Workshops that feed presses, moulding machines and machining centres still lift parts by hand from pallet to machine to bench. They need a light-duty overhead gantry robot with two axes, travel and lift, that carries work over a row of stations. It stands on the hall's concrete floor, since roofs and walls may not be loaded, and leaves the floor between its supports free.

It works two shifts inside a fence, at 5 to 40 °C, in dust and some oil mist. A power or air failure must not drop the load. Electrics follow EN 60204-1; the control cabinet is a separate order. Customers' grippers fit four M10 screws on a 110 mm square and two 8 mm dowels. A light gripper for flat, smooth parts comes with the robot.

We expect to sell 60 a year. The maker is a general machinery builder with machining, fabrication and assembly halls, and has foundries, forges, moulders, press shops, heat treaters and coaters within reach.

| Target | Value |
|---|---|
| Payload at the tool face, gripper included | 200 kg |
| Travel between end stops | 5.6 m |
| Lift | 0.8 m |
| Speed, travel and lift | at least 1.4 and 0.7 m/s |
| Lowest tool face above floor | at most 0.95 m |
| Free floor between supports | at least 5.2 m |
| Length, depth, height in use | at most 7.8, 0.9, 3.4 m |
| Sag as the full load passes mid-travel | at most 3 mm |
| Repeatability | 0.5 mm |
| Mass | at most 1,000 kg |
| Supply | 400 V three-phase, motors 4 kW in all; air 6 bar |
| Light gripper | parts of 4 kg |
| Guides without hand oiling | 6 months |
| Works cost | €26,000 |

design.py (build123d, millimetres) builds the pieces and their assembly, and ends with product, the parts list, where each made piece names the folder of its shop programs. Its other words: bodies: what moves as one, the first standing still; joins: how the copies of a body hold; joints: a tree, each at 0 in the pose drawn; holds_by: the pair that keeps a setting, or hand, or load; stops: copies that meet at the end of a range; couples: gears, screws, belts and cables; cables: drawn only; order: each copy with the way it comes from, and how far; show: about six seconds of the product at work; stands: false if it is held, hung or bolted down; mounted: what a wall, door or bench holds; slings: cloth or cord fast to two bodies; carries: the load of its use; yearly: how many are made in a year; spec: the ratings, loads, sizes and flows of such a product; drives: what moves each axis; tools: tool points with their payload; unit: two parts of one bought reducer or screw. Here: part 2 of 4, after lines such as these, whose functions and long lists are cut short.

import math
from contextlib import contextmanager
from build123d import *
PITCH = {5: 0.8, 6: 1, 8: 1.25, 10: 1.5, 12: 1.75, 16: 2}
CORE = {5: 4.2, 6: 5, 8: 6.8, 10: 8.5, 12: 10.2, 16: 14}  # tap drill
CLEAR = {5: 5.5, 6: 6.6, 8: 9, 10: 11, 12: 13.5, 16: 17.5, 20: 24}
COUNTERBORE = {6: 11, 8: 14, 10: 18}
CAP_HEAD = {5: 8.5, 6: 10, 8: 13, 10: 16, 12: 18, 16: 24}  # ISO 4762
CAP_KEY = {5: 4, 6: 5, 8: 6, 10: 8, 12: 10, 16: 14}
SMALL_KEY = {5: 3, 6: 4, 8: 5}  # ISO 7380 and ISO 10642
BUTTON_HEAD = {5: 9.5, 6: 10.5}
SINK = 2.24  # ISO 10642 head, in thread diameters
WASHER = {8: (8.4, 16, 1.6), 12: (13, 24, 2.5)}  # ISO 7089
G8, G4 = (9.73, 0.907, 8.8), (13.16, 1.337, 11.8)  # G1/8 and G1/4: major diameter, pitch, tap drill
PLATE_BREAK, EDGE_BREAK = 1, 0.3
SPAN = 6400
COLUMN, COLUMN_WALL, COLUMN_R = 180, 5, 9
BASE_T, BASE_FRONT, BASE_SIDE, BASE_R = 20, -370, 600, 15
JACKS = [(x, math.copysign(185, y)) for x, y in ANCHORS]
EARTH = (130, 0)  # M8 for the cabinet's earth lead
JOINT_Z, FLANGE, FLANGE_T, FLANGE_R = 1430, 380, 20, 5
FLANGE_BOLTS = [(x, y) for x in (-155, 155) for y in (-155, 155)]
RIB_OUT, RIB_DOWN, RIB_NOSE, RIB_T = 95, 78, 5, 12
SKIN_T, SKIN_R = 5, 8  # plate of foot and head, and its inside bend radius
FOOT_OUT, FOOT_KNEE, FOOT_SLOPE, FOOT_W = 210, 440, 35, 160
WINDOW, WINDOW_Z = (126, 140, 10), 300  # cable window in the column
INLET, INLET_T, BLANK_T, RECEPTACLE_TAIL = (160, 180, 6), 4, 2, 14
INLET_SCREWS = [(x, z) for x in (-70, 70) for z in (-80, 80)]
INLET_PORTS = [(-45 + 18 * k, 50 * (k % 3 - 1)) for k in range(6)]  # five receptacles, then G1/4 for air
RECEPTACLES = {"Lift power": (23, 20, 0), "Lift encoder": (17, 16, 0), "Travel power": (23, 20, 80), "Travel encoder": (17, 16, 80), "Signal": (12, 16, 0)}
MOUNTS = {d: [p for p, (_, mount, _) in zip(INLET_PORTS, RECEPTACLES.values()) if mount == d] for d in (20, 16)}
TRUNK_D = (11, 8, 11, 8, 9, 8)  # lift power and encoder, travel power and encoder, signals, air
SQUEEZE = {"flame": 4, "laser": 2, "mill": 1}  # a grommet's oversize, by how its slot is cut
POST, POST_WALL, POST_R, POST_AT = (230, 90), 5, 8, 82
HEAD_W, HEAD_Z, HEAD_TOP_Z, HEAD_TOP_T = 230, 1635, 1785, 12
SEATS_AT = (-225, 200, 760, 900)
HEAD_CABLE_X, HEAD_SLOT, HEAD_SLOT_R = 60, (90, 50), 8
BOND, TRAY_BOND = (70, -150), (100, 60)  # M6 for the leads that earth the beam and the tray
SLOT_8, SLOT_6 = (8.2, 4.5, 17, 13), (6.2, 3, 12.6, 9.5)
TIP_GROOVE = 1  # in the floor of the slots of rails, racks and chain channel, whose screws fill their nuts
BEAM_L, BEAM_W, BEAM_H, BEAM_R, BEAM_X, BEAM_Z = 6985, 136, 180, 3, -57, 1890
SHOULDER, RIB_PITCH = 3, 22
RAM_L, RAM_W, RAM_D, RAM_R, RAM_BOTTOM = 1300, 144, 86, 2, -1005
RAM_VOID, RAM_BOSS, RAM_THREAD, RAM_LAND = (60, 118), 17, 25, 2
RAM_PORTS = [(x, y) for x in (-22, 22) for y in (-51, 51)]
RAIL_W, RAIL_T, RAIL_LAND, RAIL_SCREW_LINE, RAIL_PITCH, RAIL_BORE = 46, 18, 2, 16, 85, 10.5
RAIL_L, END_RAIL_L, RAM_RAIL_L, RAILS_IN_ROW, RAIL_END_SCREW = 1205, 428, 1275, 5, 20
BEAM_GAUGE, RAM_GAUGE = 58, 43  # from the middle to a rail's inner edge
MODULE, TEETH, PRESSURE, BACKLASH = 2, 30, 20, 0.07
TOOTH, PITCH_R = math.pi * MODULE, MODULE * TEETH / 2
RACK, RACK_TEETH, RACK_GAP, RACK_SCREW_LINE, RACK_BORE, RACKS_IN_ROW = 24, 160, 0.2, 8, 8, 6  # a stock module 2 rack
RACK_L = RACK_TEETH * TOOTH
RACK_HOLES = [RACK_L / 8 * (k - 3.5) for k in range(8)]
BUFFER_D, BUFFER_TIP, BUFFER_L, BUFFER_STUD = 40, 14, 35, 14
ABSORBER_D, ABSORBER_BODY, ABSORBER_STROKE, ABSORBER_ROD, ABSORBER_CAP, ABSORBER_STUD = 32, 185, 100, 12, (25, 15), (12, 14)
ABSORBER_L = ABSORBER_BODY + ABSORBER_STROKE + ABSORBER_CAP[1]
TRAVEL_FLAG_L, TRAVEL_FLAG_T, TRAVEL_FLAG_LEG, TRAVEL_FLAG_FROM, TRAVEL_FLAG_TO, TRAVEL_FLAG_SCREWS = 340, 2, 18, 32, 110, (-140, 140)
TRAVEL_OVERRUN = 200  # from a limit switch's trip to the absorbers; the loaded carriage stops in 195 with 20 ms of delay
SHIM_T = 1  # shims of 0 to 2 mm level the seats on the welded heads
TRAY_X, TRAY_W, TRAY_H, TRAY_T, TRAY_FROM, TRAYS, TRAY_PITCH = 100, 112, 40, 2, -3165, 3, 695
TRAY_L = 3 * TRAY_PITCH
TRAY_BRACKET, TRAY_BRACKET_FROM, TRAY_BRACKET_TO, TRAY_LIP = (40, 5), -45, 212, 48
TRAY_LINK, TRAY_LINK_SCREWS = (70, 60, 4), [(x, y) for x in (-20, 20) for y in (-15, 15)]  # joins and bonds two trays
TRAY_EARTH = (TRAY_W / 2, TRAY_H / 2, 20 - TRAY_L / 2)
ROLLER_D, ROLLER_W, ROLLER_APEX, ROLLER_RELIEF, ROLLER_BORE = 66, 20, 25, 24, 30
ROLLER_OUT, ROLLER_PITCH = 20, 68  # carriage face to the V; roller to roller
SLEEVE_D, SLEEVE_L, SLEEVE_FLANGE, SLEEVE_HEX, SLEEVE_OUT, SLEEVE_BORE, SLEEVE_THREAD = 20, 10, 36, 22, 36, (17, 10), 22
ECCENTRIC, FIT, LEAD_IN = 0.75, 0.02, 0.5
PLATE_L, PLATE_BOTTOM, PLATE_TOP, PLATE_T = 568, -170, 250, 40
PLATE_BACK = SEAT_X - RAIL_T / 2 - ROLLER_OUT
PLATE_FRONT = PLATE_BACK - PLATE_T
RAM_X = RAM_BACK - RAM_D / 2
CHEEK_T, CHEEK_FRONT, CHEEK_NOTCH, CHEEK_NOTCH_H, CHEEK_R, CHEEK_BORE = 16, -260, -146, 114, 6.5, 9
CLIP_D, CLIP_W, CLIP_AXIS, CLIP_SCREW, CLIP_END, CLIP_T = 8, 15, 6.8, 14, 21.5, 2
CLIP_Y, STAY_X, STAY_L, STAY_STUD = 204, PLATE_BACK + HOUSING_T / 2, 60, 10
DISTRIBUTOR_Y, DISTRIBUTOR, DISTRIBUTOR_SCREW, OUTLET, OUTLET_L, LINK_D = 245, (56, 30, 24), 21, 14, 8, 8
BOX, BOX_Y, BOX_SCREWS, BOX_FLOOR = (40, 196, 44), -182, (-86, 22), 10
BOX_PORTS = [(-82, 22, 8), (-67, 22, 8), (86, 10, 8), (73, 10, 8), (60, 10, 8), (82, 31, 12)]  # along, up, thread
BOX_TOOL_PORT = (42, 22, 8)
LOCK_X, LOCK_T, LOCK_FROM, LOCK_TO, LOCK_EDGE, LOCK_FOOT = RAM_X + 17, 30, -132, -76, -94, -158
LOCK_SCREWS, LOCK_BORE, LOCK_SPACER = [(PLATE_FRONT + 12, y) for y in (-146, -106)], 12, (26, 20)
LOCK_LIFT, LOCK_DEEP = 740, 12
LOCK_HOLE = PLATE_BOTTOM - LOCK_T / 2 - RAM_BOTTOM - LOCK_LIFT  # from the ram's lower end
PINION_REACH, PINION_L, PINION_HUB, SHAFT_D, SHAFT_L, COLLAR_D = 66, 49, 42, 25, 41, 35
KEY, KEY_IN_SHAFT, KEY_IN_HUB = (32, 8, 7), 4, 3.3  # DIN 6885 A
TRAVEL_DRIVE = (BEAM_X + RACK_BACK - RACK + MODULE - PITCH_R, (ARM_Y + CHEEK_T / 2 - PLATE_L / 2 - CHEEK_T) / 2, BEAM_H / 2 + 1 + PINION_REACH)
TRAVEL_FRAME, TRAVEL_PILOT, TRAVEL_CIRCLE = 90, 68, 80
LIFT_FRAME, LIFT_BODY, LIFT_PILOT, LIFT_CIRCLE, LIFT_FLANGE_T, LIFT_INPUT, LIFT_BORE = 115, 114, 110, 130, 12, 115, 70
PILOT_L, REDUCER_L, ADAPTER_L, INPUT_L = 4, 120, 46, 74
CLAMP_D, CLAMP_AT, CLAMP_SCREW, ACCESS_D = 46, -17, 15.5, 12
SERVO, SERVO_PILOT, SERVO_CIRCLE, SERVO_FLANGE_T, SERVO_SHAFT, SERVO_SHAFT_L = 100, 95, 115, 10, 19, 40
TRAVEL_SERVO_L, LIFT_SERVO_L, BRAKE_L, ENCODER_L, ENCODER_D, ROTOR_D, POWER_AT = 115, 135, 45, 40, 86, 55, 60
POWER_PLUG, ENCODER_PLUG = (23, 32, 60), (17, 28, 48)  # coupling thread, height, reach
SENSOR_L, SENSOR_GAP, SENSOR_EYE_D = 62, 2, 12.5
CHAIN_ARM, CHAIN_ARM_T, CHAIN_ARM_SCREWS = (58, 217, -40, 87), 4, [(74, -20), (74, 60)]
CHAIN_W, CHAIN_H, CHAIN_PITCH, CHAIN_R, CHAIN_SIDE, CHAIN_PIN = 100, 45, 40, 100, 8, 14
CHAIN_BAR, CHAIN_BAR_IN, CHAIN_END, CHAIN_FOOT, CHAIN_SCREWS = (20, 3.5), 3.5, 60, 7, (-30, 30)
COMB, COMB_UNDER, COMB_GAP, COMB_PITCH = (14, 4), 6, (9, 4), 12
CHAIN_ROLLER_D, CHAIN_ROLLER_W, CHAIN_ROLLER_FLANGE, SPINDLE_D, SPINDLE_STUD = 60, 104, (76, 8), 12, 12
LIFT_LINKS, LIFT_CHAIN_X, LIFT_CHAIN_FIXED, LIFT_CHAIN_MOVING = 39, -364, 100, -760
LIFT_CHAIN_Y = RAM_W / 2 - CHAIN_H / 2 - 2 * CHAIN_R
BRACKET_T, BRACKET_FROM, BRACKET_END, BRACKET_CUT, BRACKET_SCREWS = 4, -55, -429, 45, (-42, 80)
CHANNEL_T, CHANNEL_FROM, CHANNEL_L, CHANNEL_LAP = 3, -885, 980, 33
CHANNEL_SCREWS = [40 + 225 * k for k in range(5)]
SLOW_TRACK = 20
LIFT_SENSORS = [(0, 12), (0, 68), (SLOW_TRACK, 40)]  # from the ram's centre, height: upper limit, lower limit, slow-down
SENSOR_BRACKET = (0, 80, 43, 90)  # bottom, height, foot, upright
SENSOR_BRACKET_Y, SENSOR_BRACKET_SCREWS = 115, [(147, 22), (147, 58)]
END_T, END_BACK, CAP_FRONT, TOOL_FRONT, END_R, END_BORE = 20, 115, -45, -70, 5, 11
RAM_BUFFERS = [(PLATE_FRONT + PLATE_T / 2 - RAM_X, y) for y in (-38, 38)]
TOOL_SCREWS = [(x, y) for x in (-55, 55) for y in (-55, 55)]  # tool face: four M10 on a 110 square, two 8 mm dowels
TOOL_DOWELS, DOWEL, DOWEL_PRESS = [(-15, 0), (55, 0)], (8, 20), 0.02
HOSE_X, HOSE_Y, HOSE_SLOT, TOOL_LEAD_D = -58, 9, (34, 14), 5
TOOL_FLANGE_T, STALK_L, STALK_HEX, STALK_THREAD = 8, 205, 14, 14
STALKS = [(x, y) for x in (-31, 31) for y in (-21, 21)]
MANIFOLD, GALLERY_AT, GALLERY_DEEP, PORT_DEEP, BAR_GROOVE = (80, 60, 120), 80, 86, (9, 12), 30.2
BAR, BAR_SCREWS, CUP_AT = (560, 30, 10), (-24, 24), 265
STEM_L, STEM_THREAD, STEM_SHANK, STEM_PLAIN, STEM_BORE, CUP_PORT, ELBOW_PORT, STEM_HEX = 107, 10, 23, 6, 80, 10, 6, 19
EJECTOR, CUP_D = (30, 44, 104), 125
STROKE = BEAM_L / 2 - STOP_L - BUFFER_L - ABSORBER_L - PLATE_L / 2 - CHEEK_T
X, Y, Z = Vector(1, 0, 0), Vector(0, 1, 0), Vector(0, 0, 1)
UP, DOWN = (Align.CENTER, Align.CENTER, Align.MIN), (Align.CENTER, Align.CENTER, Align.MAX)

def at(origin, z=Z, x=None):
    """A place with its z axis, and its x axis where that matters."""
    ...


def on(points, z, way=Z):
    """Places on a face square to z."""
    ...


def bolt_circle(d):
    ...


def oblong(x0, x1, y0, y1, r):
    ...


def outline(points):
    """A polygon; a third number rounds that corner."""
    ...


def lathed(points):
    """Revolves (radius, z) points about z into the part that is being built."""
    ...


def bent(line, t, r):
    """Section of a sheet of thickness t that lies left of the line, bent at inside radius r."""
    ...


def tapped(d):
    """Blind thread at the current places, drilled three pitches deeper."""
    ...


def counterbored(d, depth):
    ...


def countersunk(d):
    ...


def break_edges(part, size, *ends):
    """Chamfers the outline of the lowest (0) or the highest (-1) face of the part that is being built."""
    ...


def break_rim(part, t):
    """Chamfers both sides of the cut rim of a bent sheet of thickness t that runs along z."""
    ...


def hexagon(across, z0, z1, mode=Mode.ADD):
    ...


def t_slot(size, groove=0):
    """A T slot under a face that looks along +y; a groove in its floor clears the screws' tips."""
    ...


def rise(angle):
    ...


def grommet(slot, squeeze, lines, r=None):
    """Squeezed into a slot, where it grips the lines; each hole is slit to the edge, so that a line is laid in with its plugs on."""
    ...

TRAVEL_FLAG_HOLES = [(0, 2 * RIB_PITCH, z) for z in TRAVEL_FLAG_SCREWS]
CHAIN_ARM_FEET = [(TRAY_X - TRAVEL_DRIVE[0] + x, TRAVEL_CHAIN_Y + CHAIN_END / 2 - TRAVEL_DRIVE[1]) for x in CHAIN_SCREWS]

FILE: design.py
def make_chain_arm():
    with BuildPart() as arm:
        extrude(outline(oblong(*CHAIN_ARM, 6)), CHAIN_ARM_T)
        for places, d in ((CHAIN_ARM_SCREWS, CLEAR[6]), (CHAIN_ARM_FEET, CLEAR[5])):
            with Locations(*places):
                Hole(d / 2)
    return arm.part


BRACKET_Y = LIFT_CHAIN_Y - CHAIN_H / 2
BRACKET_LINE = [(CHEEK_FRONT, -PLATE_L / 2 - CHEEK_T - 4), (CHEEK_FRONT, BRACKET_Y), (BRACKET_END, BRACKET_Y)]
BRACKET_FEET = [(LIFT_CHAIN_X + x, BRACKET_Y, LIFT_CHAIN_FIXED - CHAIN_END / 2) for x in CHAIN_SCREWS]
BRACKET_HOLES = [(CHEEK_FRONT, -(PLATE_L + CHEEK_T) / 2, v) for v in BRACKET_SCREWS]


def make_chain_bracket():
    with BuildPart() as bracket:
        extrude(Pos(0, 0, BRACKET_FROM) * bent(BRACKET_LINE, BRACKET_T, BRACKET_T), LIFT_CHAIN_FIXED - BRACKET_FROM)
        corner = [(BRACKET_END, BRACKET_FROM), (BRACKET_END + BRACKET_CUT, BRACKET_FROM), (BRACKET_END, BRACKET_FROM + BRACKET_CUT)]
        extrude(Plane.XZ.offset(-BRACKET_Y) * outline(corner), BRACKET_T, mode=Mode.SUBTRACT)
        with Locations(*[at(p, Y) for p in BRACKET_FEET]):
            Hole(CLEAR[5] / 2, BRACKET_T)
        with Locations(*[at(p, X) for p in BRACKET_HOLES]):
            Hole(CLEAR[6] / 2, BRACKET_T)
    return bracket.part


LOCK_LINE = [(PLATE_BACK, LOCK_EDGE), (LOCK_X + 21, LOCK_EDGE, 5), (LOCK_X + 21, LOCK_TO), (LOCK_X - 19, LOCK_TO), (LOCK_X - 19, LOCK_FROM),
             (PLATE_FRONT, LOCK_FROM, 5), (PLATE_FRONT, LOCK_FOOT), (PLATE_BACK, LOCK_FOOT)]


def make_lock_block():
    """Its foot lies under the carriage plate; the arm stays 1 below the roller housing and passes round the ram's rail."""
    with BuildPart() as block:
        extrude(outline(LOCK_LINE), LOCK_T - 1)
        extrude(outline([(PLATE_FRONT, LOCK_FOOT), (PLATE_BACK, LOCK_FOOT), (PLATE_BACK, LOCK_EDGE), (PLATE_FRONT, LOCK_EDGE)]), LOCK_T)
        with Locations(*on(LOCK_SCREWS, 0, -Z)):
            counterbored(8, LOCK_BORE)
        with Locations(at((LOCK_X, LOCK_FROM, LOCK_T / 2), -Y)):
            Hole(16 / 2, LOCK_TO - LOCK_FROM)
    return block.part


def make_lock_spacer():
    with BuildPart() as spacer:
        Cylinder(LOCK_SPACER[0] / 2, LOCK_SPACER[1], align=UP)
        Hole(CLEAR[16] / 2)
    return spacer.part


SENSOR_LINE = [(PLATE_FRONT - SENSOR_BRACKET[3], SENSOR_BRACKET_Y), (PLATE_FRONT, SENSOR_BRACKET_Y), (PLATE_FRONT, SENSOR_BRACKET_Y + SENSOR_BRACKET[2])]
SENSOR_EYES = [(RAM_X + x, SENSOR_BRACKET_Y, v) for x, v in LIFT_SENSORS]
SENSOR_FEET = [(PLATE_FRONT, y, v) for y, v in SENSOR_BRACKET_SCREWS]


def make_sensor_bracket():
    with BuildPart() as bracket:
        extrude(Pos(0, 0, SENSOR_BRACKET[0]) * bent(SENSOR_LINE, BRACKET_T, BRACKET_T), SENSOR_BRACKET[1])
        with Locations(*[at(p, Y) for p in SENSOR_EYES]):
            Hole(SENSOR_EYE_D / 2, BRACKET_T)
        with Locations(*[at(p, X) for p in SENSOR_FEET]):
            Hole(CLEAR[5] / 2, BRACKET_T)
    return bracket.part


# ---------------------------------------------------------------- ram and tool

RAM_RACK_SLOT = RAM_GAUGE - RACK_SCREW_LINE


def ram_section():
    """The seats and shoulders of rails and rack are machined."""
    w, d = RAM_W / 2, RAM_D / 2
    with BuildSketch() as void:
        Rectangle(*RAM_VOID)
        with GridLocations(*RAM_VOID, 2, 2):
            RectangleRounded(2 * RAM_BOSS, 2 * RAM_BOSS, RAM_BOSS / 2, mode=Mode.SUBTRACT)
    with BuildSketch() as section:
        RectangleRounded(RAM_D, RAM_W, RAM_R)
        with Locations((d, 0)):
            Rectangle(2 * RAM_LAND, 2 * RAM_GAUGE)  # the rails lie against this land, and the rack on it
        add(void.sketch, mode=Mode.SUBTRACT)
        with Locations(*RAM_PORTS):
            Circle(CORE[10] / 2, mode=Mode.SUBTRACT)
        with Locations(*[Location((d, s * (RAM_GAUGE + RAIL_SCREW_LINE)), -90) for s in (-1, 1)]):
            add(t_slot(SLOT_8, TIP_GROOVE), mode=Mode.SUBTRACT)
        with Locations(Location((d + RAM_LAND, -RAM_RACK_SLOT), -90), (-RIB_PITCH, w)):
            add(t_slot(SLOT_6, TIP_GROOVE), mode=Mode.SUBTRACT)
        with Locations(*[Location((-d, k * RAM_RACK_SLOT), 90) for k in (-1, 0, 1)], *[Location((d + RAM_LAND, y), -90) for y in (0, RAM_RACK_SLOT)],
                       *[Location((x, -w), 180) for x in (0, -RIB_PITCH)], (0, w), (SLOW_TRACK, w)):
            add(t_slot(SLOT_6), mode=Mode.SUBTRACT)
    return section.sketch


def make_ram():
    with BuildPart() as ram:
        extrude(ram_section(), RAM_L)
        break_edges(ram, EDGE_BREAK, 0, -1)
        with Locations(*on(RAM_PORTS, RAM_L), *on(RAM_PORTS, 0, -Z)):
            Hole(10 / 2, RAM_THREAD)
        with Locations(at((LOCK_X - RAM_X, -RAM_W / 2, LOCK_HOLE), -Y)):
            Hole(CLEAR[16] / 2, LOCK_DEEP)
    return ram.part


def end_outline(front):
    return oblong(front, END_BACK, -RAM_W / 2 + 1, RAM_W / 2 - 1, END_R)


def ram_end(front):
    """Lies on the ram's end at z = 0 and carries two buffers on that side."""
    extrude(outline(end_outline(front)), END_T)
    with Locations(*on(RAM_PORTS, END_T)):
        counterbored(10, END_BORE)
    with Locations(*RAM_BUFFERS):
        Hole(8 / 2)


def make_ram_cap():
    with BuildPart() as cap:
        ram_end(CAP_FRONT)
    return cap.part


def hose_slot():
    with BuildSketch() as slot:
        with Locations((HOSE_X, 0)):
            SlotOverall(*HOSE_SLOT, rotation=90)
    return slot.sketch


def make_tool_plate():
    with BuildPart() as plate:
        ram_end(TOOL_FRONT)
        extrude(hose_slot(), END_T, mode=Mode.SUBTRACT)
        for places, d in ((TOOL_SCREWS, 10), (TOOL_DOWELS, DOWEL[0] - DOWEL_PRESS)):
            with Locations(*places):
                Hole(d / 2)
    return plate.part


def make_tool_grommet():
    return grommet(HOSE_SLOT, SQUEEZE["mill"], ((-HOSE_Y, TRUNK_D[5]), (HOSE_Y, TOOL_LEAD_D)))


def make_tool_flange():
    with BuildPart() as plate:
        extrude(outline(end_outline(TOOL_FRONT)), TOOL_FLANGE_T)
        extrude(hose_slot(), TOOL_FLANGE_T, mode=Mode.SUBTRACT)
        for places, d in ((TOOL_SCREWS, CLEAR[10]), (TOOL_DOWELS, DOWEL[0] + FIT)):
            with Locations(*places):
                Hole(d / 2)
        with Locations(*on(STALKS, TOOL_FLANGE_T)):
            countersunk(8)
    return plate.part


def threaded_end(d, length, relief):
    """Profile of a male thread below z = 0, with or without a relief at the shoulder."""
    pitch = PITCH[d]
    r, neck = d / 2, d / 2 - 0.7 * pitch
    root = [(neck, 0), (neck, -2 * pitch), (r, -2 * pitch)] if relief else [(r, 0)]
    return [(0, 0), *root, (r, 0.7 * pitch - length), (neck, -length), (0, -length)]


def make_tool_post():
    with BuildPart() as post:
        hexagon(STALK_HEX, 0, STALK_L)
        lathed(threaded_end(8, STALK_THREAD, True))
        with Locations((0, 0, STALK_L)):
            tapped(8)
    return post.part


MANIFOLD_SIDES = [at((s * MANIFOLD[0] / 2, 0, -GALLERY_AT), s * X) for s in (-1, 1)]


def make_manifold():
    with BuildPart() as block:
        Box(*MANIFOLD, align=DOWN)
        with Locations((0, 0, -MANIFOLD[2])):
            Box(MANIFOLD[0], BAR_GROOVE, BAR[2], align=UP, mode=Mode.SUBTRACT)
        with Locations(*STALKS):
            tapped(8)
        Hole(G4[0] / 2, PORT_DEEP[1])
        Hole(G4[2] / 2, GALLERY_DEEP)
        with Locations(*MANIFOLD_SIDES):
            Hole(G8[0] / 2, PORT_DEEP[0])
            Hole(G8[2] / 2, MANIFOLD[0] / 2)
        with Locations(*on([(x, 0) for x in BAR_SCREWS], BAR[2] - MANIFOLD[2], -Z)):
            tapped(6)
    return block.part


def make_cup_bar():
    with BuildPart() as bar:
        Box(*BAR, align=UP)
        chamfer(bar.edges(), EDGE_BREAK)
        with Locations(*[(x, 0) for x in BAR_SCREWS]):
            Hole(CLEAR[6] / 2)
        with Locations((-CUP_AT, 0), (CUP_AT, 0)):
            Hole(CLEAR[STEM_THREAD] / 2)
    return bar.part


def make_cup_stem():
    """Hollow; an M10 shank round an M5 port below z = 0, G1/4 for the cup at the other end."""
    with BuildPart() as stem:
        hexagon(STEM_HEX, 0, STEM_L)
        lathed(threaded_end(STEM_THREAD, STEM_SHANK, False))
        with Locations((0, 0, STEM_L)):
            Hole(G4[0] / 2, CUP_PORT)
            Hole(G4[2] / 2, STEM_BORE)
        with Locations((0, 0, STEM_L - STEM_BORE)):
            Cone(0, G4[2] / 2, G4[2] / 2 * rise(20), align=DOWN, mode=Mode.SUBTRACT)  # the drill's point
        with Locations(at((0, 0, -STEM_SHANK), -Z)):
            Hole(5 / 2, ELBOW_PORT)
            Hole(CORE[5] / 2)
    return stem.part


CHANNEL_WALL = LIFT_CHAIN_X - CHAIN_W / 2 - 2 - RAM_X
CHANNEL_LINE = [(CHANNEL_WALL, RAM_W / 2 - CHAIN_H), (CHANNEL_WALL, RAM_W / 2), (CHANNEL_LAP - RAM_D / 2, RAM_W / 2)]
CHANNEL_HOLES = [(-RIB_PITCH, RAM_W / 2, z) for z in CHANNEL_SCREWS]
CHANNEL_FEET = [(LIFT_CHAIN_X - RAM_X + x, RAM_W / 2, LIFT_CHAIN_MOVING - CHAIN_END / 2 - CHANNEL_FROM) for x in CHAIN_SCREWS]


def make_chain_channel():
    with BuildPart() as channel:
        extrude(bent(CHANNEL_LINE, CHANNEL_T, CHANNEL_T), CHANNEL_L)
        break_rim(channel, CHANNEL_T)
        for places, d in ((CHANNEL_HOLES, CLEAR[6]), (CHANNEL_FEET, CLEAR[5])):
            with Locations(*[at(p, Y) for p in places]):
                Hole(d / 2, CHANNEL_T)
    return channel.part


# ---------------------------------------------------------------- bought parts

def shank(d, length, top=0):
    return [(d / 2, top), (d / 2, 0.6 - length), (d / 2 - 0.6, -length), (0, -length)]


def make_cap_screw(d, length):
    r = CAP_HEAD[d] / 2
    with BuildPart() as screw:
        lathed([(0, d), (r - 0.1 * d, d), (r, 0.9 * d), (r, 0), *shank(d, length)])
        hexagon(CAP_KEY[d], d, 0.45 * d, Mode.SUBTRACT)
    return screw.part


def make_button_screw(d, length):
    r, h = BUTTON_HEAD[d] / 2, 0.55 * d
    with BuildPart() as screw:
        lathed([(0, h), (0.45 * r, h), (0.8 * r, 0.6 * h), (r, 0.15 * h), (r, 0), *shank(d, length)])
        hexagon(SMALL_KEY[d], h, 0.3 * h, Mode.SUBTRACT)
    return screw.part


def make_countersunk_screw(d, length):
    with BuildPart() as screw:
        lathed([(0, 0), (SINK * d / 2, 0), *shank(d, length, (1 - SINK) * d / 2)])
        hexagon(SMALL_KEY[d], 0, -0.45 * d, Mode.SUBTRACT)
    return screw.part


def make_set_screw(d, length):
    with BuildPart() as screw:
        lathed([(0, 0), *shank(d, length)])
        hexagon(d / 2, 0, -0.39 * length, Mode.SUBTRACT)
    return screw.part


def make_ring(bore, outside, width):
    with BuildPart() as ring:
        Cylinder(outside / 2, width, align=UP)
        Hole(bore / 2)
    return ring.part


def make_thin_nut(d, across, height):
    with BuildPart() as nut:
        hexagon(across, 0, height)
        Hole(d / 2)
    return nut.part


def make_nut(d, across, height):
    with BuildPart() as nut:
        hexagon(across, 0, height)
        revolve(Plane.XZ * outline([(d / 2, 0), (across / 2, 0), (0.6 * across, 0.08 * across), (0.6 * across, height - 0.08 * across), (across / 2, height), (d / 2, height)]),
                Axis.Z, mode=Mode.INTERSECT)
    return nut.part


def make_lock_nut():
    """ISO 7040 M10."""
    with BuildPart() as nut:
        hexagon(16, 0, 8.4)
        lathed([(0, 0), (7.5, 0), (7.5, 10.3), (6.4, 11.4), (0, 11.4)])
        Hole(10 / 2)
    return nut.part


def make_hose_stay():
    with BuildPart() as stay:
        hexagon(10, 0, STAY_L)
        lathed([(0, 0), *shank(6, STAY_STUD)])
        with Locations((0, 0, STAY_L)):
            Hole(6 / 2, 12)
    return stay.part


def make_cable_clip():
    """P clip; its screw stands on the origin, and the lines run along y on the -x side."""
    with BuildPart() as clip:
        with BuildSketch(Plane.XZ):
            with Locations((-CLIP_SCREW, 0)):
                Rectangle(CLIP_END, CLIP_T, align=(Align.MIN, Align.MIN))
            with Locations((-CLIP_SCREW, CLIP_AXIS - 0.05)):
                Circle(CLIP_AXIS - 0.1)
            with Locations((-CLIP_SCREW, CLIP_AXIS)):
                Circle(CLIP_D / 2, mode=Mode.SUBTRACT)
        extrude(amount=CLIP_W / 2, both=True)
        Hole(6.4 / 2)
    return clip.part


LUG_T, LUG_REACH, LUG_TUBE = 1.7, 18, 5.5


def make_earth_lug():
    """The wire leaves along +x."""
    with BuildPart() as lug:
        extrude(outline([(-5, -5, 4.9), (5, -5), (11, -2), (11, 2), (5, 5), (-5, 5, 4.9)]), LUG_T)
        with Locations(at((LUG_REACH - 8, 0, LUG_TUBE / 2 + 0.05), X)):
            Cylinder(LUG_TUBE / 2, 8, align=UP)
        Hole(6.4 / 2)
    return lug.part


def make_slot_nut(d):
    """Its shoulders bear on the slot's lips at z = 0."""
    length, width, thick, neck, rib = {8: (22, 13.5, 6.4, 7.8, 1.2), 6: (17, 10.6, 5, 5.9, 0.9)}[d]
    half = [(neck / 2, rib), (neck / 2, 0), (width / 2, 0), (width / 2, -0.63 * thick), (width / 2 - 0.37 * thick, -thick)]
    with BuildPart() as nut:
        extrude(Plane.YZ * outline(half + [(-y, z) for y, z in half[::-1]]), length / 2, both=True)
        Hole(d / 2)
    return nut.part


def make_dowel():
    with BuildPart() as pin:
        Cylinder(DOWEL[0] / 2, DOWEL[1], align=UP)
        chamfer(pin.edges().filter_by(GeomType.CIRCLE), 0.8)
    return pin.part


def make_key(size):
    with BuildPart() as key:
        with BuildSketch():
            SlotOverall(*size[:2])
        extrude(amount=size[2])
    return key.part


def make_rack():
    """Both ends fall in the middle of a tooth space, so that lengths butt at the pitch."""
    root, slope = RACK - 2.25 * MODULE, rise(PRESSURE)
    foot, top = TOOTH / 4 + 1.25 * MODULE * slope, TOOTH / 4 - MODULE * slope
    end = (RACK_L - RACK_GAP) / 2
    teeth = [(TOOTH * (k + 0.5) - RACK_L / 2 + x, y) for k in range(RACK_TEETH) for x, y in ((-foot, root), (-top, RACK), (top, RACK), (foot, root))]
    with BuildPart() as rack:
        extrude(outline([(end, 0), (-end, 0), (-end, root), *teeth, (end, root)]), RACK)
        with Locations(*[(x, RACK_SCREW_LINE, RACK) for x in RACK_HOLES]):
            counterbored(6, RACK_BORE)
    return rack.part


def make_v_roller():
    w, r, bore, recess = ROLLER_W / 2, ROLLER_D / 2, ROLLER_BORE / 2 + 0.05, SLEEVE_FLANGE / 2 + 0.2
    half = [(ROLLER_RELIEF, RAIL_LAND / 2, 0.95), (ROLLER_APEX + RAIL_LAND / 2, RAIL_LAND / 2), (r, r - ROLLER_APEX), (r, w - 0.5), (r - 0.5, w),
            (recess, w), (recess, w - 2.05), (bore, w - 2.05)]
    with BuildPart() as roller:
        lathed(half + [(x, -z, *r) for x, z, *r in half[::-1]])
    return roller.part


def make_sleeve(offset):
    """The hub of a track roller: a spigot below z = 0, the race between two flanges, and a hexagon round the screw's head."""
    r, low, high = (SLEEVE_D - FIT) / 2, ROLLER_OUT - ROLLER_W / 2, ROLLER_OUT + ROLLER_W / 2
    with BuildPart() as hub:
        lathed([(0, -SLEEVE_L), (r - LEAD_IN, -SLEEVE_L), (r, LEAD_IN - SLEEVE_L), (r, 0), (0, 0)])
        for d, z0, z1 in ((SLEEVE_FLANGE, 0, low + 2), (ROLLER_BORE, low, high), (SLEEVE_FLANGE, high - 2, high)):
            with Locations((offset, 0, z0)):
                Cylinder(d / 2, z1 - z0, align=UP)
        hexagon(SLEEVE_HEX, high, SLEEVE_OUT)
        with Locations((0, 0, SLEEVE_OUT)):
            CounterBoreHole(CLEAR[10] / 2, SLEEVE_BORE[0] / 2, SLEEVE_BORE[1])
    return hub.part


PISTON_D, PISTON_L, PISTON_TO = 22, 15, ABSORBER_BODY - 15


def make_absorber_body():
    r = ABSORBER_D / 2
    with BuildPart() as body:
        lathed([(0, ABSORBER_BODY), (r - 1, ABSORBER_BODY), (r - 0.1, ABSORBER_BODY - 1), (r - 0.1, 0), *shank(*ABSORBER_STUD)])
        hexagon(ABSORBER_D, 0, 12)
        with Locations((0, 0, PISTON_TO)):
            Cylinder(PISTON_D / 2, ABSORBER_STROKE + PISTON_L, align=DOWN, mode=Mode.SUBTRACT)
            Cylinder(ABSORBER_ROD / 2 + 0.05, ABSORBER_BODY, align=UP, mode=Mode.SUBTRACT)
    return body.part


def make_absorber_rod():
    r, piston, cap, under = ABSORBER_ROD / 2, PISTON_D / 2 - 0.05, ABSORBER_CAP[0] / 2, ABSORBER_L - ABSORBER_CAP[1]
    with BuildPart() as rod:
        lathed([(0, PISTON_TO - PISTON_L), (piston, PISTON_TO - PISTON_L), (piston, PISTON_TO), (r, PISTON_TO), (r, under), (cap, under), (cap, ABSORBER_L, 2), (0, ABSORBER_L)])
    return rod.part


CHAIN_ROLLER_OUT = TRAY_X - BEAM_X - BEAM_W / 2
CHAIN_ROLLER_END = CHAIN_ROLLER_W / 2 + CHAIN_ROLLER_FLANGE[1]


def make_chain_roller():
    flange, end = CHAIN_ROLLER_FLANGE[0] / 2, CHAIN_ROLLER_END
    half = [(CHAIN_ROLLER_D / 2, CHAIN_ROLLER_W / 2), (flange, end - 3), (flange, end), (SPINDLE_D / 2 + 0.05, end)]
    with BuildPart() as roller:
        lathed(half + [(r, -z) for r, z in half[::-1]])
    return roller.part


def make_chain_spindle():
    low, high = CHAIN_ROLLER_OUT - CHAIN_ROLLER_END - 0.2, CHAIN_ROLLER_OUT + CHAIN_ROLLER_END + 0.2
    with BuildPart() as spindle:
        lathed([(0, high + 3), (8, high + 3), (8, high), (SPINDLE_D / 2, high), (SPINDLE_D / 2, 0), *shank(8, SPINDLE_STUD)])
        hexagon(17, 0, low)
    return spindle.part


def make_buffer():
    with BuildPart() as buffer:
        lathed([(0, BUFFER_L), (BUFFER_TIP / 2, BUFFER_L, 4), (BUFFER_D / 2, 5), (BUFFER_D / 2, 0), *shank(8, BUFFER_STUD)])
    return buffer.part


def servo_section():
    """Square, with its corners cut back for the flange screws."""
    with BuildSketch() as section:
        Rectangle(SERVO, SERVO)
        with GridLocations(SERVO, SERVO, 2, 2):
            RectangleRounded(36, 36, 9, mode=Mode.SUBTRACT)
    return section.sketch


def motor_socket(d, z):
    """Receptacle with a d x 1 coupling thread on the +x side."""
    with Locations(at((SERVO / 2, 0, z), X)):
        Box(26, 26, 24, align=DOWN)
        Cylinder(d / 2, 12, align=UP)


def make_servo_stator(length):
    with BuildPart() as stator:
        with BuildSketch():
            RectangleRounded(SERVO, SERVO, 6)
            with Locations(*bolt_circle(SERVO_CIRCLE)):
                Circle(7 / 2, mode=Mode.SUBTRACT)
        extrude(amount=SERVO_FLANGE_T)
        extrude(servo_section(), length)
        Cylinder(SERVO_PILOT / 2 - FIT, PILOT_L - 1, align=DOWN)
        motor_socket(POWER_PLUG[0], POWER_AT)
        with Locations((0, 0, 16)):
            Cylinder(ROTOR_D / 2 + 0.6, length - 32, align=UP, mode=Mode.SUBTRACT)
        Hole(25.1 / 2)
    return stator.part


def make_servo_rotor(length):
    """Shaft, magnet drum, brake disc and the encoder's disc."""
    end = length + BRAKE_L
    disc = [(12.5, length + 18), (38, length + 18), (38, length + 24), (12.5, length + 24)]
    with BuildPart() as rotor:
        lathed([(0, -SERVO_SHAFT_L), (SERVO_SHAFT / 2 - 0.5, -SERVO_SHAFT_L), (SERVO_SHAFT / 2, 0.5 - SERVO_SHAFT_L), (SERVO_SHAFT / 2, -4), (12.5, -4), (12.5, 16.1),
                (ROTOR_D / 2, 16.1), (ROTOR_D / 2, length - 16.1), (12.5, length - 16.1), *disc, (12.5, end + 3), (5, end + 3), (5, end + 12), (22, end + 12), (22, end + 14), (0, end + 14)])
    return rotor.part


def make_servo_brake():
    with BuildPart() as brake:
        extrude(servo_section(), BRAKE_L)
        chamfer(brake.faces().sort_by(Axis.Z)[0].outer_wire().edges(), 0.8)
        with Locations((0, 0, 17.8)):
            Cylinder(39, 6.4, align=UP, mode=Mode.SUBTRACT)
        Hole(26 / 2)
    return brake.part


def make_servo_encoder():
    with BuildPart() as encoder:
        lathed([(0, 0), (ENCODER_D / 2, 0), (ENCODER_D / 2, ENCODER_L, 5), (0, ENCODER_L)])
        motor_socket(ENCODER_PLUG[0], ENCODER_L / 2)
        Cylinder(25, 15, align=UP, mode=Mode.SUBTRACT)
    return encoder.part


TRAVEL_MOTOR = at((0, 0, REDUCER_L), Z, X)
LIFT_MOTOR = at((REDUCER_L, 0, LIFT_INPUT), X, Z)
CLAMP = Rot(0, 0, 180)  # the lift's clamp screw is reached from above, the travel's from the near end
ACCESS = CLAMP * at((CLAMP_SCREW, SERVO / 2, CLAMP_AT), Y)


def motor_adapter(motor):
    """A reducer's input side: the motor's pilot and threads, room for the clamp hub, and the hole that reaches its screw."""
    with Locations(motor):
        Box(SERVO, SERVO, ADAPTER_L, align=DOWN)
        for d, depth in ((SERVO_PILOT, PILOT_L), (CLAMP_D + 12, 52), (20.1, INPUT_L + 6)):
            Cylinder(d / 2, depth, align=DOWN, mode=Mode.SUBTRACT)
        with Locations(*bolt_circle(SERVO_CIRCLE)):
            Cylinder(6 / 2, 14, align=DOWN, mode=Mode.SUBTRACT)
        with Locations(ACCESS):
            Cylinder(ACCESS_D / 2, SERVO / 2, align=DOWN, mode=Mode.SUBTRACT)


def gear_room(d, top):
    Cylinder(COLLAR_D / 2 + 0.05, 28, mode=Mode.SUBTRACT)
    with Locations((0, 0, 14)):
        Cylinder(d / 2, top - 14, align=UP, mode=Mode.SUBTRACT)


def make_travel_reducer():
    r = TRAVEL_FRAME / 2
    with BuildPart() as housing:
        lathed([(0, -PILOT_L), (TRAVEL_PILOT / 2 - FIT, -PILOT_L), (TRAVEL_PILOT / 2 - FIT, 0), (r, 0), (r, 30), (r - 1, 31), (r, 32), (r, REDUCER_L - ADAPTER_L), (0, REDUCER_L - ADAPTER_L)])
        motor_adapter(TRAVEL_MOTOR)
        gear_room(66, REDUCER_L - INPUT_L + 12)
        with Locations(*bolt_circle(TRAVEL_CIRCLE)):
            Cylinder(6 / 2, 13, align=UP, mode=Mode.SUBTRACT)
    return housing.part


def make_lift_reducer():
    r = LIFT_BODY / 2
    with BuildPart() as housing:
        with BuildSketch():
            RectangleRounded(LIFT_FRAME, LIFT_FRAME, 8)
            with Locations(*bolt_circle(LIFT_CIRCLE)):
                Circle(CLEAR[8] / 2, mode=Mode.SUBTRACT)
        extrude(amount=LIFT_FLANGE_T)
        lathed([(0, -PILOT_L), (LIFT_PILOT / 2 - FIT, -PILOT_L), (LIFT_PILOT / 2 - FIT, 0), (r, 0), (r, 66), (r - 1, 67), (r, 68), (r, LIFT_INPUT + 48, 6), (0, LIFT_INPUT + 48)])
        with Locations(LIFT_MOTOR):
            Cylinder(35, REDUCER_L, align=DOWN)
        motor_adapter(LIFT_MOTOR)
        gear_room(92, LIFT_INPUT + 30)
    return housing.part


KEY_AT = PINION_L - PINION_REACH - SHAFT_L / 2


def make_reducer_output(carrier):
    """Keyed shaft with an M8 end thread; carrier is the profile of the planet carrier behind it."""
    shoulder = PINION_L - PINION_REACH
    end, r = shoulder - SHAFT_L, (SHAFT_D - FIT) / 2
    with BuildPart() as shaft:
        lathed([(0, end), (r - 0.5, end), (r, end + 0.5), (r, shoulder), (COLLAR_D / 2, shoulder), (COLLAR_D / 2, 14.1), *carrier, (0, carrier[-1][1])])
        with BuildSketch(Plane((SHAFT_D / 2 - KEY_IN_SHAFT, 0, KEY_AT), Z, X)):
            SlotOverall(*KEY[:2])
        extrude(amount=KEY[2], mode=Mode.SUBTRACT)
        with Locations(at((0, 0, end), -Z)):
            Hole(8 / 2, 22)
    return shaft.part


TRAVEL_CARRIER = [(32.5, 14.1), (32.5, REDUCER_L - INPUT_L - 0.1)]
LIFT_CARRIER = [(45, 14.1), (45, 60), (14, 60), (14, LIFT_INPUT - 16), (45, LIFT_INPUT - 16), (45, LIFT_INPUT - 6), (14, LIFT_INPUT - 6), (14, LIFT_INPUT + 29.9)]


def make_reducer_input():
    """Sun shaft with a slit clamp hub; the motor's flange lies on z = 0."""
    r = CLAMP_D / 2
    with BuildPart() as hub:
        lathed([(0, -INPUT_L), (10, -INPUT_L), (10, -51.9), (r, -51.9), (r, -8), (SERVO_SHAFT / 2 + 0.5, -8), (SERVO_SHAFT / 2, -8.5), (SERVO_SHAFT / 2, -SERVO_SHAFT_L - 2), (0, -SERVO_SHAFT_L - 2)])
        with Locations((0, 0, CLAMP_AT)):
            Box(r, 1.5, 20, align=(Align.MIN, Align.CENTER, Align.CENTER), mode=Mode.SUBTRACT)
        with Locations((0, 0, CLAMP_AT - 10)):
            Box(r, CLAMP_D, 1.5, align=(Align.MIN, Align.CENTER, Align.CENTER), mode=Mode.SUBTRACT)
        with Locations(at((CLAMP_SCREW, 6, CLAMP_AT), Y)):
            Cylinder(COUNTERBORE[6] / 2, r, align=UP, mode=Mode.SUBTRACT)
            Hole(CLEAR[6] / 2, 6)
            Hole(6 / 2)
    return hub.part


def make_access_plug():
    with BuildPart() as plug:
        lathed([(0, 1.5), (8, 1.5), (8, 0), *shank(ACCESS_D, 6)])
        hexagon(5, 1.5, -3, Mode.SUBTRACT)
    return plug.part


def make_motor_plug(d, height, reach):
    """Right-angle plug; the cable leaves along +x."""
    r = d / 2
    with BuildPart() as plug:
        lathed([(r, 0), (r + 2.5, 0), (r + 2.5, 17), (r - 0.5, 17), (r - 0.5, height), (0, height), (0, 12), (r, 12)])
        with Locations(at((-r - 1.5, 0, height), X)):
            Cylinder(r + 0.5, reach, align=UP)
            Cylinder(r - 2.5, reach + r + 1.5, align=UP)
    return plug.part


def make_sensor_plug(d):
    with BuildPart() as plug:
        lathed([(0, 3.5 * d), (0.4 * d, 3.5 * d), (0.6 * d, 2.5 * d), (0.6 * d, d), (0.66 * d, d), (0.66 * d, 0), *shank(d, 7)])
    return plug.part


def make_receptacle(d, mount, coding):
    with BuildPart() as socket:
        lathed([(0, 8), (d / 2 - 2, 8), (d / 2 - 2, 20), (d / 2, 20), (d / 2, 0), *shank(mount, RECEPTACLE_TAIL)])
        hexagon(mount + 6, 0, 4)
        with Locations(Rot(0, 0, coding) * Pos(d / 2 - 2, 0, 8)):
            Box(2.4, 2, 11, align=UP)
    return socket.part


def make_air_inlet():
    with BuildPart() as fitting:
        lathed([(0, 22), (7, 22), (7, 0), *shank(G4[0], RECEPTACLE_TAIL)])
        hexagon(17, 0, 5)
        Hole(8 / 2)
    return fitting.part


def make_limit_switch():
    """Inductive, M12 x 1; it senses at z = 0."""
    with BuildPart() as switch:
        lathed([(0, 0), (5.5, 0), (6, 0.5), (6, SENSOR_L - 6), (4, SENSOR_L - 5), (3.5, SENSOR_L), (0, SENSOR_L)])
    return switch.part


BOX_SOCKETS = [(at((BOX[0] / 2, y, z), X), d) for y, z, d in BOX_PORTS] + [(at((-BOX[0] / 2, *BOX_TOOL_PORT[:2]), -X), BOX_TOOL_PORT[2])]


def make_distribution_box():
    with BuildPart() as box:
        Box(*BOX, align=UP)
        fillet(box.edges().filter_by(Axis.Z), 4)
        with Locations(*[(0, y, BOX[2]) for y in BOX_SCREWS]):
            CounterBoreHole(CLEAR[5] / 2, 5, BOX[2] - BOX_FLOOR)
        for place, d in BOX_SOCKETS:
            with Locations(place):
                Hole(d / 2, 8)
    return box.part


def make_distributor():
    with BuildPart() as block:
        Box(*DISTRIBUTOR, align=UP)
        with Locations(*[at((x, 0, DISTRIBUTOR[2] / 2), Y) for x in (-OUTLET, OUTLET)]):
            Cylinder(4.5, DISTRIBUTOR[1] + 2 * OUTLET_L)
        with Locations((-DISTRIBUTOR_SCREW, 0), (DISTRIBUTOR_SCREW, 0)):
            Hole(CLEAR[5] / 2)
        with Locations((0, 0, DISTRIBUTOR[2])):
            Hole(10 / 2, 11)
            Hole(4 / 2)
    return block.part


def make_oil_dispenser():
    with BuildPart() as dispenser:
        lathed([(0, 100), (23, 100, 3), (23, 26), (8, 10), (8, 0), *shank(10, 8)])
    return dispenser.part


ELBOWS = {6: (10, 10.5, 12, 18.5, 5, 4), 5: (8, 12.8, 13, 21, 4, 6)}  # by thread: hexagon, body, tube's height, reach, thread length, tube


def make_elbow(d):
    across, body, height, reach, length, tube = ELBOWS[d]
    with BuildPart() as elbow:
        lathed([(0, height), (across / 2 - 0.5, height), (across / 2 - 0.5, 0), *shank(d, length)])
        hexagon(across, 0, 4)
        with Locations(at((-body / 2, 0, height), X)):
            Cylinder(body / 2, reach + body / 2, align=UP)
        with Locations(at((reach, 0, height), X)):
            Hole(tube / 2, reach + 1.5)
        with Locations(at((0, 0, -length), -Z)):
            Hole(2.5 / 2, length + height)
    return elbow.part


FITTING_L = 19


def make_push_in_fitting():
    with BuildPart() as fitting:
        lathed([(0, FITTING_L), (5, FITTING_L), (5, 16.5), (5.9, 16.5), (5.9, 0), *shank(G8[0], 6)])
        hexagon(13, 0, 5)
        with Locations((0, 0, FITTING_L)):
            CounterBoreHole(4.5 / 2, 3.1, 17)
    return fitting.part

def make_ejector():
    """Vacuum port G1/4 below; air inlet and M8 socket on top."""
    with BuildPart() as ejector:
        with Locations((0, 0, 4)):
            Box(EJECTOR[0], EJECTOR[1], EJECTOR[2] - 4, align=UP)
        fillet(ejector.edges().filter_by(Axis.Z), 3)
        lathed([(0, 4), (8.5, 4), (8.5, 0), *shank(G4[0], 9)])
        with Locations((0, -HOSE_Y, EJECTOR[2])):
            Cylinder(7, 14, align=UP)
        with Locations((0, HOSE_Y, EJECTOR[2])):
            Hole(8 / 2, 8)
        Hole(6 / 2, 20)
    return ejector.part


def make_cup_fitting():
    with BuildPart() as fitting:
        lathed([(0, 12), (4, 12), (4, 10), (6, 10), (6, 8), (4, 8), (4, 0), *shank(G4[0], 7.5)])  # the collar holds the cup's neck
        hexagon(17, 0, 5)
        Hole(4 / 2)
    return fitting.part


def make_suction_cup():
    r = CUP_D / 2
    with BuildPart() as cup:
        lathed([(4, 5), (8, 5), (8, 11), (r - 3, 19), (r - 3, 22), (r - 12, 29), (r, 40), (r - 3, 40), (r - 15, 29), (r - 5.5, 20.5), (4, 12),
                (4, 10), (6, 10), (6, 8), (4, 8)])
    return cup.part


def chain_run(links, offset):
    """Straight length from the fixed end to the bow, with the moving end that far along."""
    return (links * CHAIN_PITCH - math.pi * CHAIN_R + offset) / 2


def make_chain(links, offset):
    """Energy chain: from its fixed end along +x, round the bow toward +y, and back."""
    run, h = chain_run(links, offset), CHAIN_H / 2

    def place(s):
        turn = min(max((s - run) / CHAIN_R, 0), math.pi)
        x = min(s, run) + CHAIN_R * math.sin(turn) - max(s - run - math.pi * CHAIN_R, 0)
        return Location((x, CHAIN_R * (1 - math.cos(turn))), math.degrees(turn))

    outer, inner, top = CHAIN_R + h, CHAIN_R - h, 2 * CHAIN_R
    with BuildSketch() as side:
        add(outline([(0, -h), (run + outer, -h, outer - 0.1), (run + outer, top + h, outer - 0.1), (offset, top + h), (offset, top - h),
                     (run + inner, top - h, inner - 0.1), (run + inner, h, inner - 0.1), (0, h)]))
        with Locations(*[place(k * CHAIN_PITCH) for k in range(links + 1)]):
            Circle(CHAIN_PIN / 2, mode=Mode.SUBTRACT)
            with Locations((0, h), (0, -h)):
                RegularPolygon(6, 4, mode=Mode.SUBTRACT)  # the gaps between links
    with BuildSketch() as bars:
        with Locations(*[place((k + 0.5) * CHAIN_PITCH) for k in range(links)]):
            with GridLocations(0, CHAIN_H - 2 * CHAIN_BAR_IN - CHAIN_BAR[1], 1, 2):
                Rectangle(*CHAIN_BAR)
    with BuildPart() as chain:
        chain_sides(side.sketch)
        extrude(Pos(0, 0, CHAIN_SIDE - CHAIN_W / 2) * bars.sketch, CHAIN_W - 2 * CHAIN_SIDE, clean=False)
    return chain.part


def chain_sides(sketch):
    for z in (-CHAIN_W / 2, CHAIN_W / 2 - CHAIN_SIDE):
        extrude(Pos(0, 0, z) * sketch, CHAIN_SIDE)


CHAIN_FEET = [at((-CHAIN_END / 2, -CHAIN_H / 2, z), -Y) for z in CHAIN_SCREWS]


def make_chain_end():
    """End bracket on the pivot at the origin; its foot has two M5 inserts."""
    h = CHAIN_H / 2
    with BuildSketch() as side:
        add(outline([(0, -h), (0, h), (-CHAIN_END, h, 10), (-CHAIN_END, -h)]))
        Circle(CHAIN_PIN / 2)
    with BuildPart() as end:
        chain_sides(side.sketch)
        with Locations((-CHAIN_END / 2, CHAIN_FOOT / 2 - h)):
            Box(CHAIN_END - 14, CHAIN_FOOT, CHAIN_W - 2 * CHAIN_SIDE)
        with Locations((-CHAIN_END, -COMB_UNDER)):
            Box(*COMB, CHAIN_W - 2 * CHAIN_SIDE, align=(Align.MIN, Align.MAX, Align.CENTER))
        with Locations(*[(-CHAIN_END, -COMB_UNDER, COMB_PITCH * k) for k in range(-3, 4)]):
            Box(COMB_GAP[0], COMB[1], COMB_GAP[1], align=(Align.MIN, Align.MAX, Align.CENTER), mode=Mode.SUBTRACT)
        with Locations(*CHAIN_FEET):
            Hole(5 / 2, CHAIN_FOOT)
    return end.part


# ---------------------------------------------------------------- places, in the order of assembly

# Every screw, stud and post on the carriage, the ram and the tool is set with medium threadlocker; plugs and fittings with thread sealant.
# Only the ram's lock screw stays dry, since it is turned at service; it is tightened on its spacer.
PLACES, BODIES, JOINS, ROLLERS, ABSORBERS = {}, {"frame": []}, [], [], []
STEPS, BODY = [[]], ["frame"]


def numbers(vector):
    return [round(v, 3) + 0 for v in vector]


def way(place, local=Z):
    """A direction of a place, in the product's frame."""
    return (place * Pos(local)).position - place.position


def copy(piece, place, body=None):
    PLACES.setdefault(piece, []).append(place)
    name = f"{piece}-{len(PLACES[piece])}"
    BODIES.setdefault(body or BODY[-1], []).append(name)
    return name


def step(names, side, travel):
    STEPS[-1].append({"put": names, "from": numbers(side), "travel": travel} if STEPS[-1] else {"put": names})


def put(piece, place, side=None, travel=40):
    """One copy, which comes along its own z unless a side is given."""
    name = copy(piece, place)
    step([name], side or way(place), travel)
    return name


def fit(piece, frame, places, side=None, travel=40):
    """Copies that don't touch each other; those from one side share a step."""
    names, sides = [], {}
    for place in (frame * p for p in places):
        names.append(copy(piece, place))
        sides.setdefault(tuple(numbers(side or way(place))), []).append(names[-1])
    for direction, some in sides.items():
        step(some, direction, travel)
    return names


def screws(piece, frame, places):
    return fit(piece, frame, places, travel=int(piece.split("x")[-1]) + 2)


def weld(name, *others):
    """MIG fillet welds."""
    JOINS.extend([name, other, "weld"] for other in others)
    return name


@contextmanager
def part_of(body):
    BODY.append(body)
    yield
    BODY.pop()


@contextmanager
def aside(group, side, travel):
    """What is put inside is built aside, and then comes in as one."""
    STEPS.append([])
    yield
    steps = STEPS.pop()
    STEPS[-1].append({"group": group, "steps": steps})
    STEPS[-1].append({"put": ["@" + group], "from": numbers(side), "travel": travel})


def upright(x, y, z):
    """For pieces drawn in the plane across the beam; their thickness runs toward -y."""
    return at((x, y, z), -Y, X)


def column(end):
    """end is -1 at the near end of the beam and 1 at the far one."""
    foot = Pos(0, end * SPAN / 2, 0)
    with aside(f"column {end}", Z, 40):
        base = put("Base plate", foot)
        tube = weld(put("Column tube", foot * Pos(0, 0, BASE_T)), base)
        cover = weld(put("Foot cover", foot * upright(-COLUMN / 2, 0, BASE_T), -X), base)
        for y, side in ((FOOT_W / 2, Y), (SKIN_T - FOOT_W / 2, -Y)):
            weld(put("Foot cheek", foot * upright(-COLUMN / 2, y, BASE_T), side), base, tube, cover)
        flange = weld(put("Column flange", foot * Pos(0, 0, JOINT_Z - FLANGE_T)), tube)
        for rib in (foot * Rot(0, 0, 90 * k) * upright(COLUMN / 2, RIB_T / 2, JOINT_Z - FLANGE_T) for k in range(4)):
            weld(put("Flange rib", rib, way(rib, X), FLANGE), tube, flange)
        screws("Set screw M16x20", foot, on(JACKS, BASE_T))
        fit("Washer M8", foot, on([EARTH], BASE_T), travel=10)
        screws("Cap screw M8x20", foot, on([EARTH], BASE_T + WASHER[8][2]))
    window = foot * at((0, COLUMN / 2, WINDOW_Z), Y, X)
    if end > 0:
        with aside("connector plate", Y, 40):
            put("Connector plate", window)
            for name, port in zip(RECEPTACLES, on(INLET_PORTS, INLET_T)):
                put(name + " receptacle", window * port)
            fit("Air inlet", window, on(INLET_PORTS[5:], INLET_T))
            for d, ports in MOUNTS.items():
                fit(f"Receptacle nut M{d}", window, on(ports, 0, -Z), travel=RECEPTACLE_TAIL)
            fit("Air inlet nut", window, on(INLET_PORTS[5:], 0, -Z), travel=RECEPTACLE_TAIL)
        screws("Button screw M5x10", window, on(INLET_SCREWS, INLET_T))
    else:
        put("Blank cover", window)
        screws("Button screw M5x8", window, on(INLET_SCREWS, BLANK_T))
    head = foot * Rot(0, 0, 90 + 90 * end)
    with aside(f"head {end}", Z, 40):
        flange = put("Head flange", foot * Pos(0, 0, JOINT_Z))
        posts = [weld(post, flange) for post in fit("Head post", foot, on([(0, -POST_AT), (0, POST_AT)], JOINT_Z + FLANGE_T))]
        belly = weld(put("Head belly", head * at((0, 0, HEAD_Z), X, Y), Z), *posts)
        cheeks = [weld(put("Head cheek", head * at((x, 0, HEAD_Z), X, Y), Z), belly, *posts) for x in (-HEAD_W / 2, HEAD_W / 2 - SKIN_T)]
        top = weld(put("Head top", foot * Pos(0, 0, HEAD_TOP_Z - HEAD_TOP_T / 2) * Rot(90 + 90 * end, 0, 0) * Pos(0, 0, -HEAD_TOP_T / 2), Z), belly, *cheeks)
        if end > 0:
            JOINS.append([put("Column grommet", foot * Pos(0, 0, JOINT_Z), -Z), flange, "press"])
            JOINS.append([put("Head grommet", foot * Pos(HEAD_CABLE_X, 0, HEAD_TOP_Z - HEAD_TOP_T)), top, "press"])
    screws("Cap screw M16x40", foot, on(FLANGE_BOLTS, JOINT_Z + FLANGE_T))


def rail_place(origin, out, off):
    """For rails and racks: out of their seat, and off their shoulder."""
    return at(origin, out, off.cross(out))


def fix_rail(piece, place, holes):
    name = put(piece, place)
    screws("Cap screw M8x20", place, on([(x, RAIL_SCREW_LINE) for x in holes], RAIL_T - RAIL_BORE))
    return name


def fix_rack(place):
    name = put("Rack", place)
    screws("Cap screw M6x25", place, on([(x, RACK_SCREW_LINE) for x in RACK_HOLES], RACK - RACK_BORE))
    return name


UNDER_RAIL, UNDER_RACK = Pos(0, RAIL_SCREW_LINE, -SLOT_8[1]), Pos(0, RACK_SCREW_LINE, -SLOT_6[1])
BEAM_BOTTOM, BEAM_TOP = BEAM_Z - BEAM_H / 2, BEAM_Z + BEAM_H / 2
SEATS = [Pos(BEAM_X, end * (SPAN / 2 - s), HEAD_TOP_Z + SHIM_T) for end in (-1, 1) for s in SEATS_AT]
TRAY_PLACES = [upright(TRAY_X, TRAY_FROM + TRAY_L * (k + 0.5), BEAM_BOTTOM) for k in range(TRAYS)]
TRAY_BRACKETS = [Pos(BEAM_X, TRAY_FROM + TRAY_PITCH * (k + 0.5), BEAM_BOTTOM - TRAY_BRACKET[1]) for k in range(3 * TRAYS)]
TRAY_LINKS = [Pos(TRAY_X, TRAY_FROM + TRAY_L * k, BEAM_BOTTOM - TRAY_LINK[2]) for k in range(1, TRAYS)]
BONDS = [(at((BOND[0], y, HEAD_TOP_Z), Z, -X), at((BEAM_X + BEAM_W / 2, y, BEAM_Z - 2 * RIB_PITCH), X, -Z)) for y in (end * (SPAN / 2 - BOND[1]) for end in (-1, 1))]
TRAY_LUGS = [Pos(TRAY_BOND[0], SPAN / 2 - TRAY_BOND[1], HEAD_TOP_Z), TRAY_PLACES[-1] * at(TRAY_EARTH, X, -Z)]
TRAVEL_RACK_AT = TRAVEL_DRIVE[1]
BEAM = upright(BEAM_X, 0, BEAM_Z)


def slide_in(piece, places):
    """Into a slot of the beam from its nearer end, those in the middle first."""
    for place in sorted(places, key=lambda p: abs(p.position.Y)):
        y = place.position.Y
        put(piece, place, Y if y > 0 else -Y, round((BEAM_L + RAIL_L) / 2 - abs(y)))


def travel_flag(end, sensor):
    """It begins where its switch trips."""
    y = end * (STROKE - TRAVEL_OVERRUN + TRAVEL_FLAG_L / 2) + TRAVEL_DRIVE[1] + sensor[1]
    feet = [at((BEAM_X + BEAM_W / 2, y + along, BEAM_Z + v), X, Y) for _, v, along in TRAVEL_FLAG_HOLES]
    slide_in("Slot nut M6", [p * Pos(0, 0, -SLOT_6[1]) for p in feet])
    put("Travel flag", at((BEAM_X + BEAM_W / 2 + TRAVEL_FLAG_T * (end < 0), y, BEAM_Z), -end * Y, end * X), X)
    screws("Button screw M6x10", Pos(), [p * Pos(0, 0, TRAVEL_FLAG_T) for p in feet])
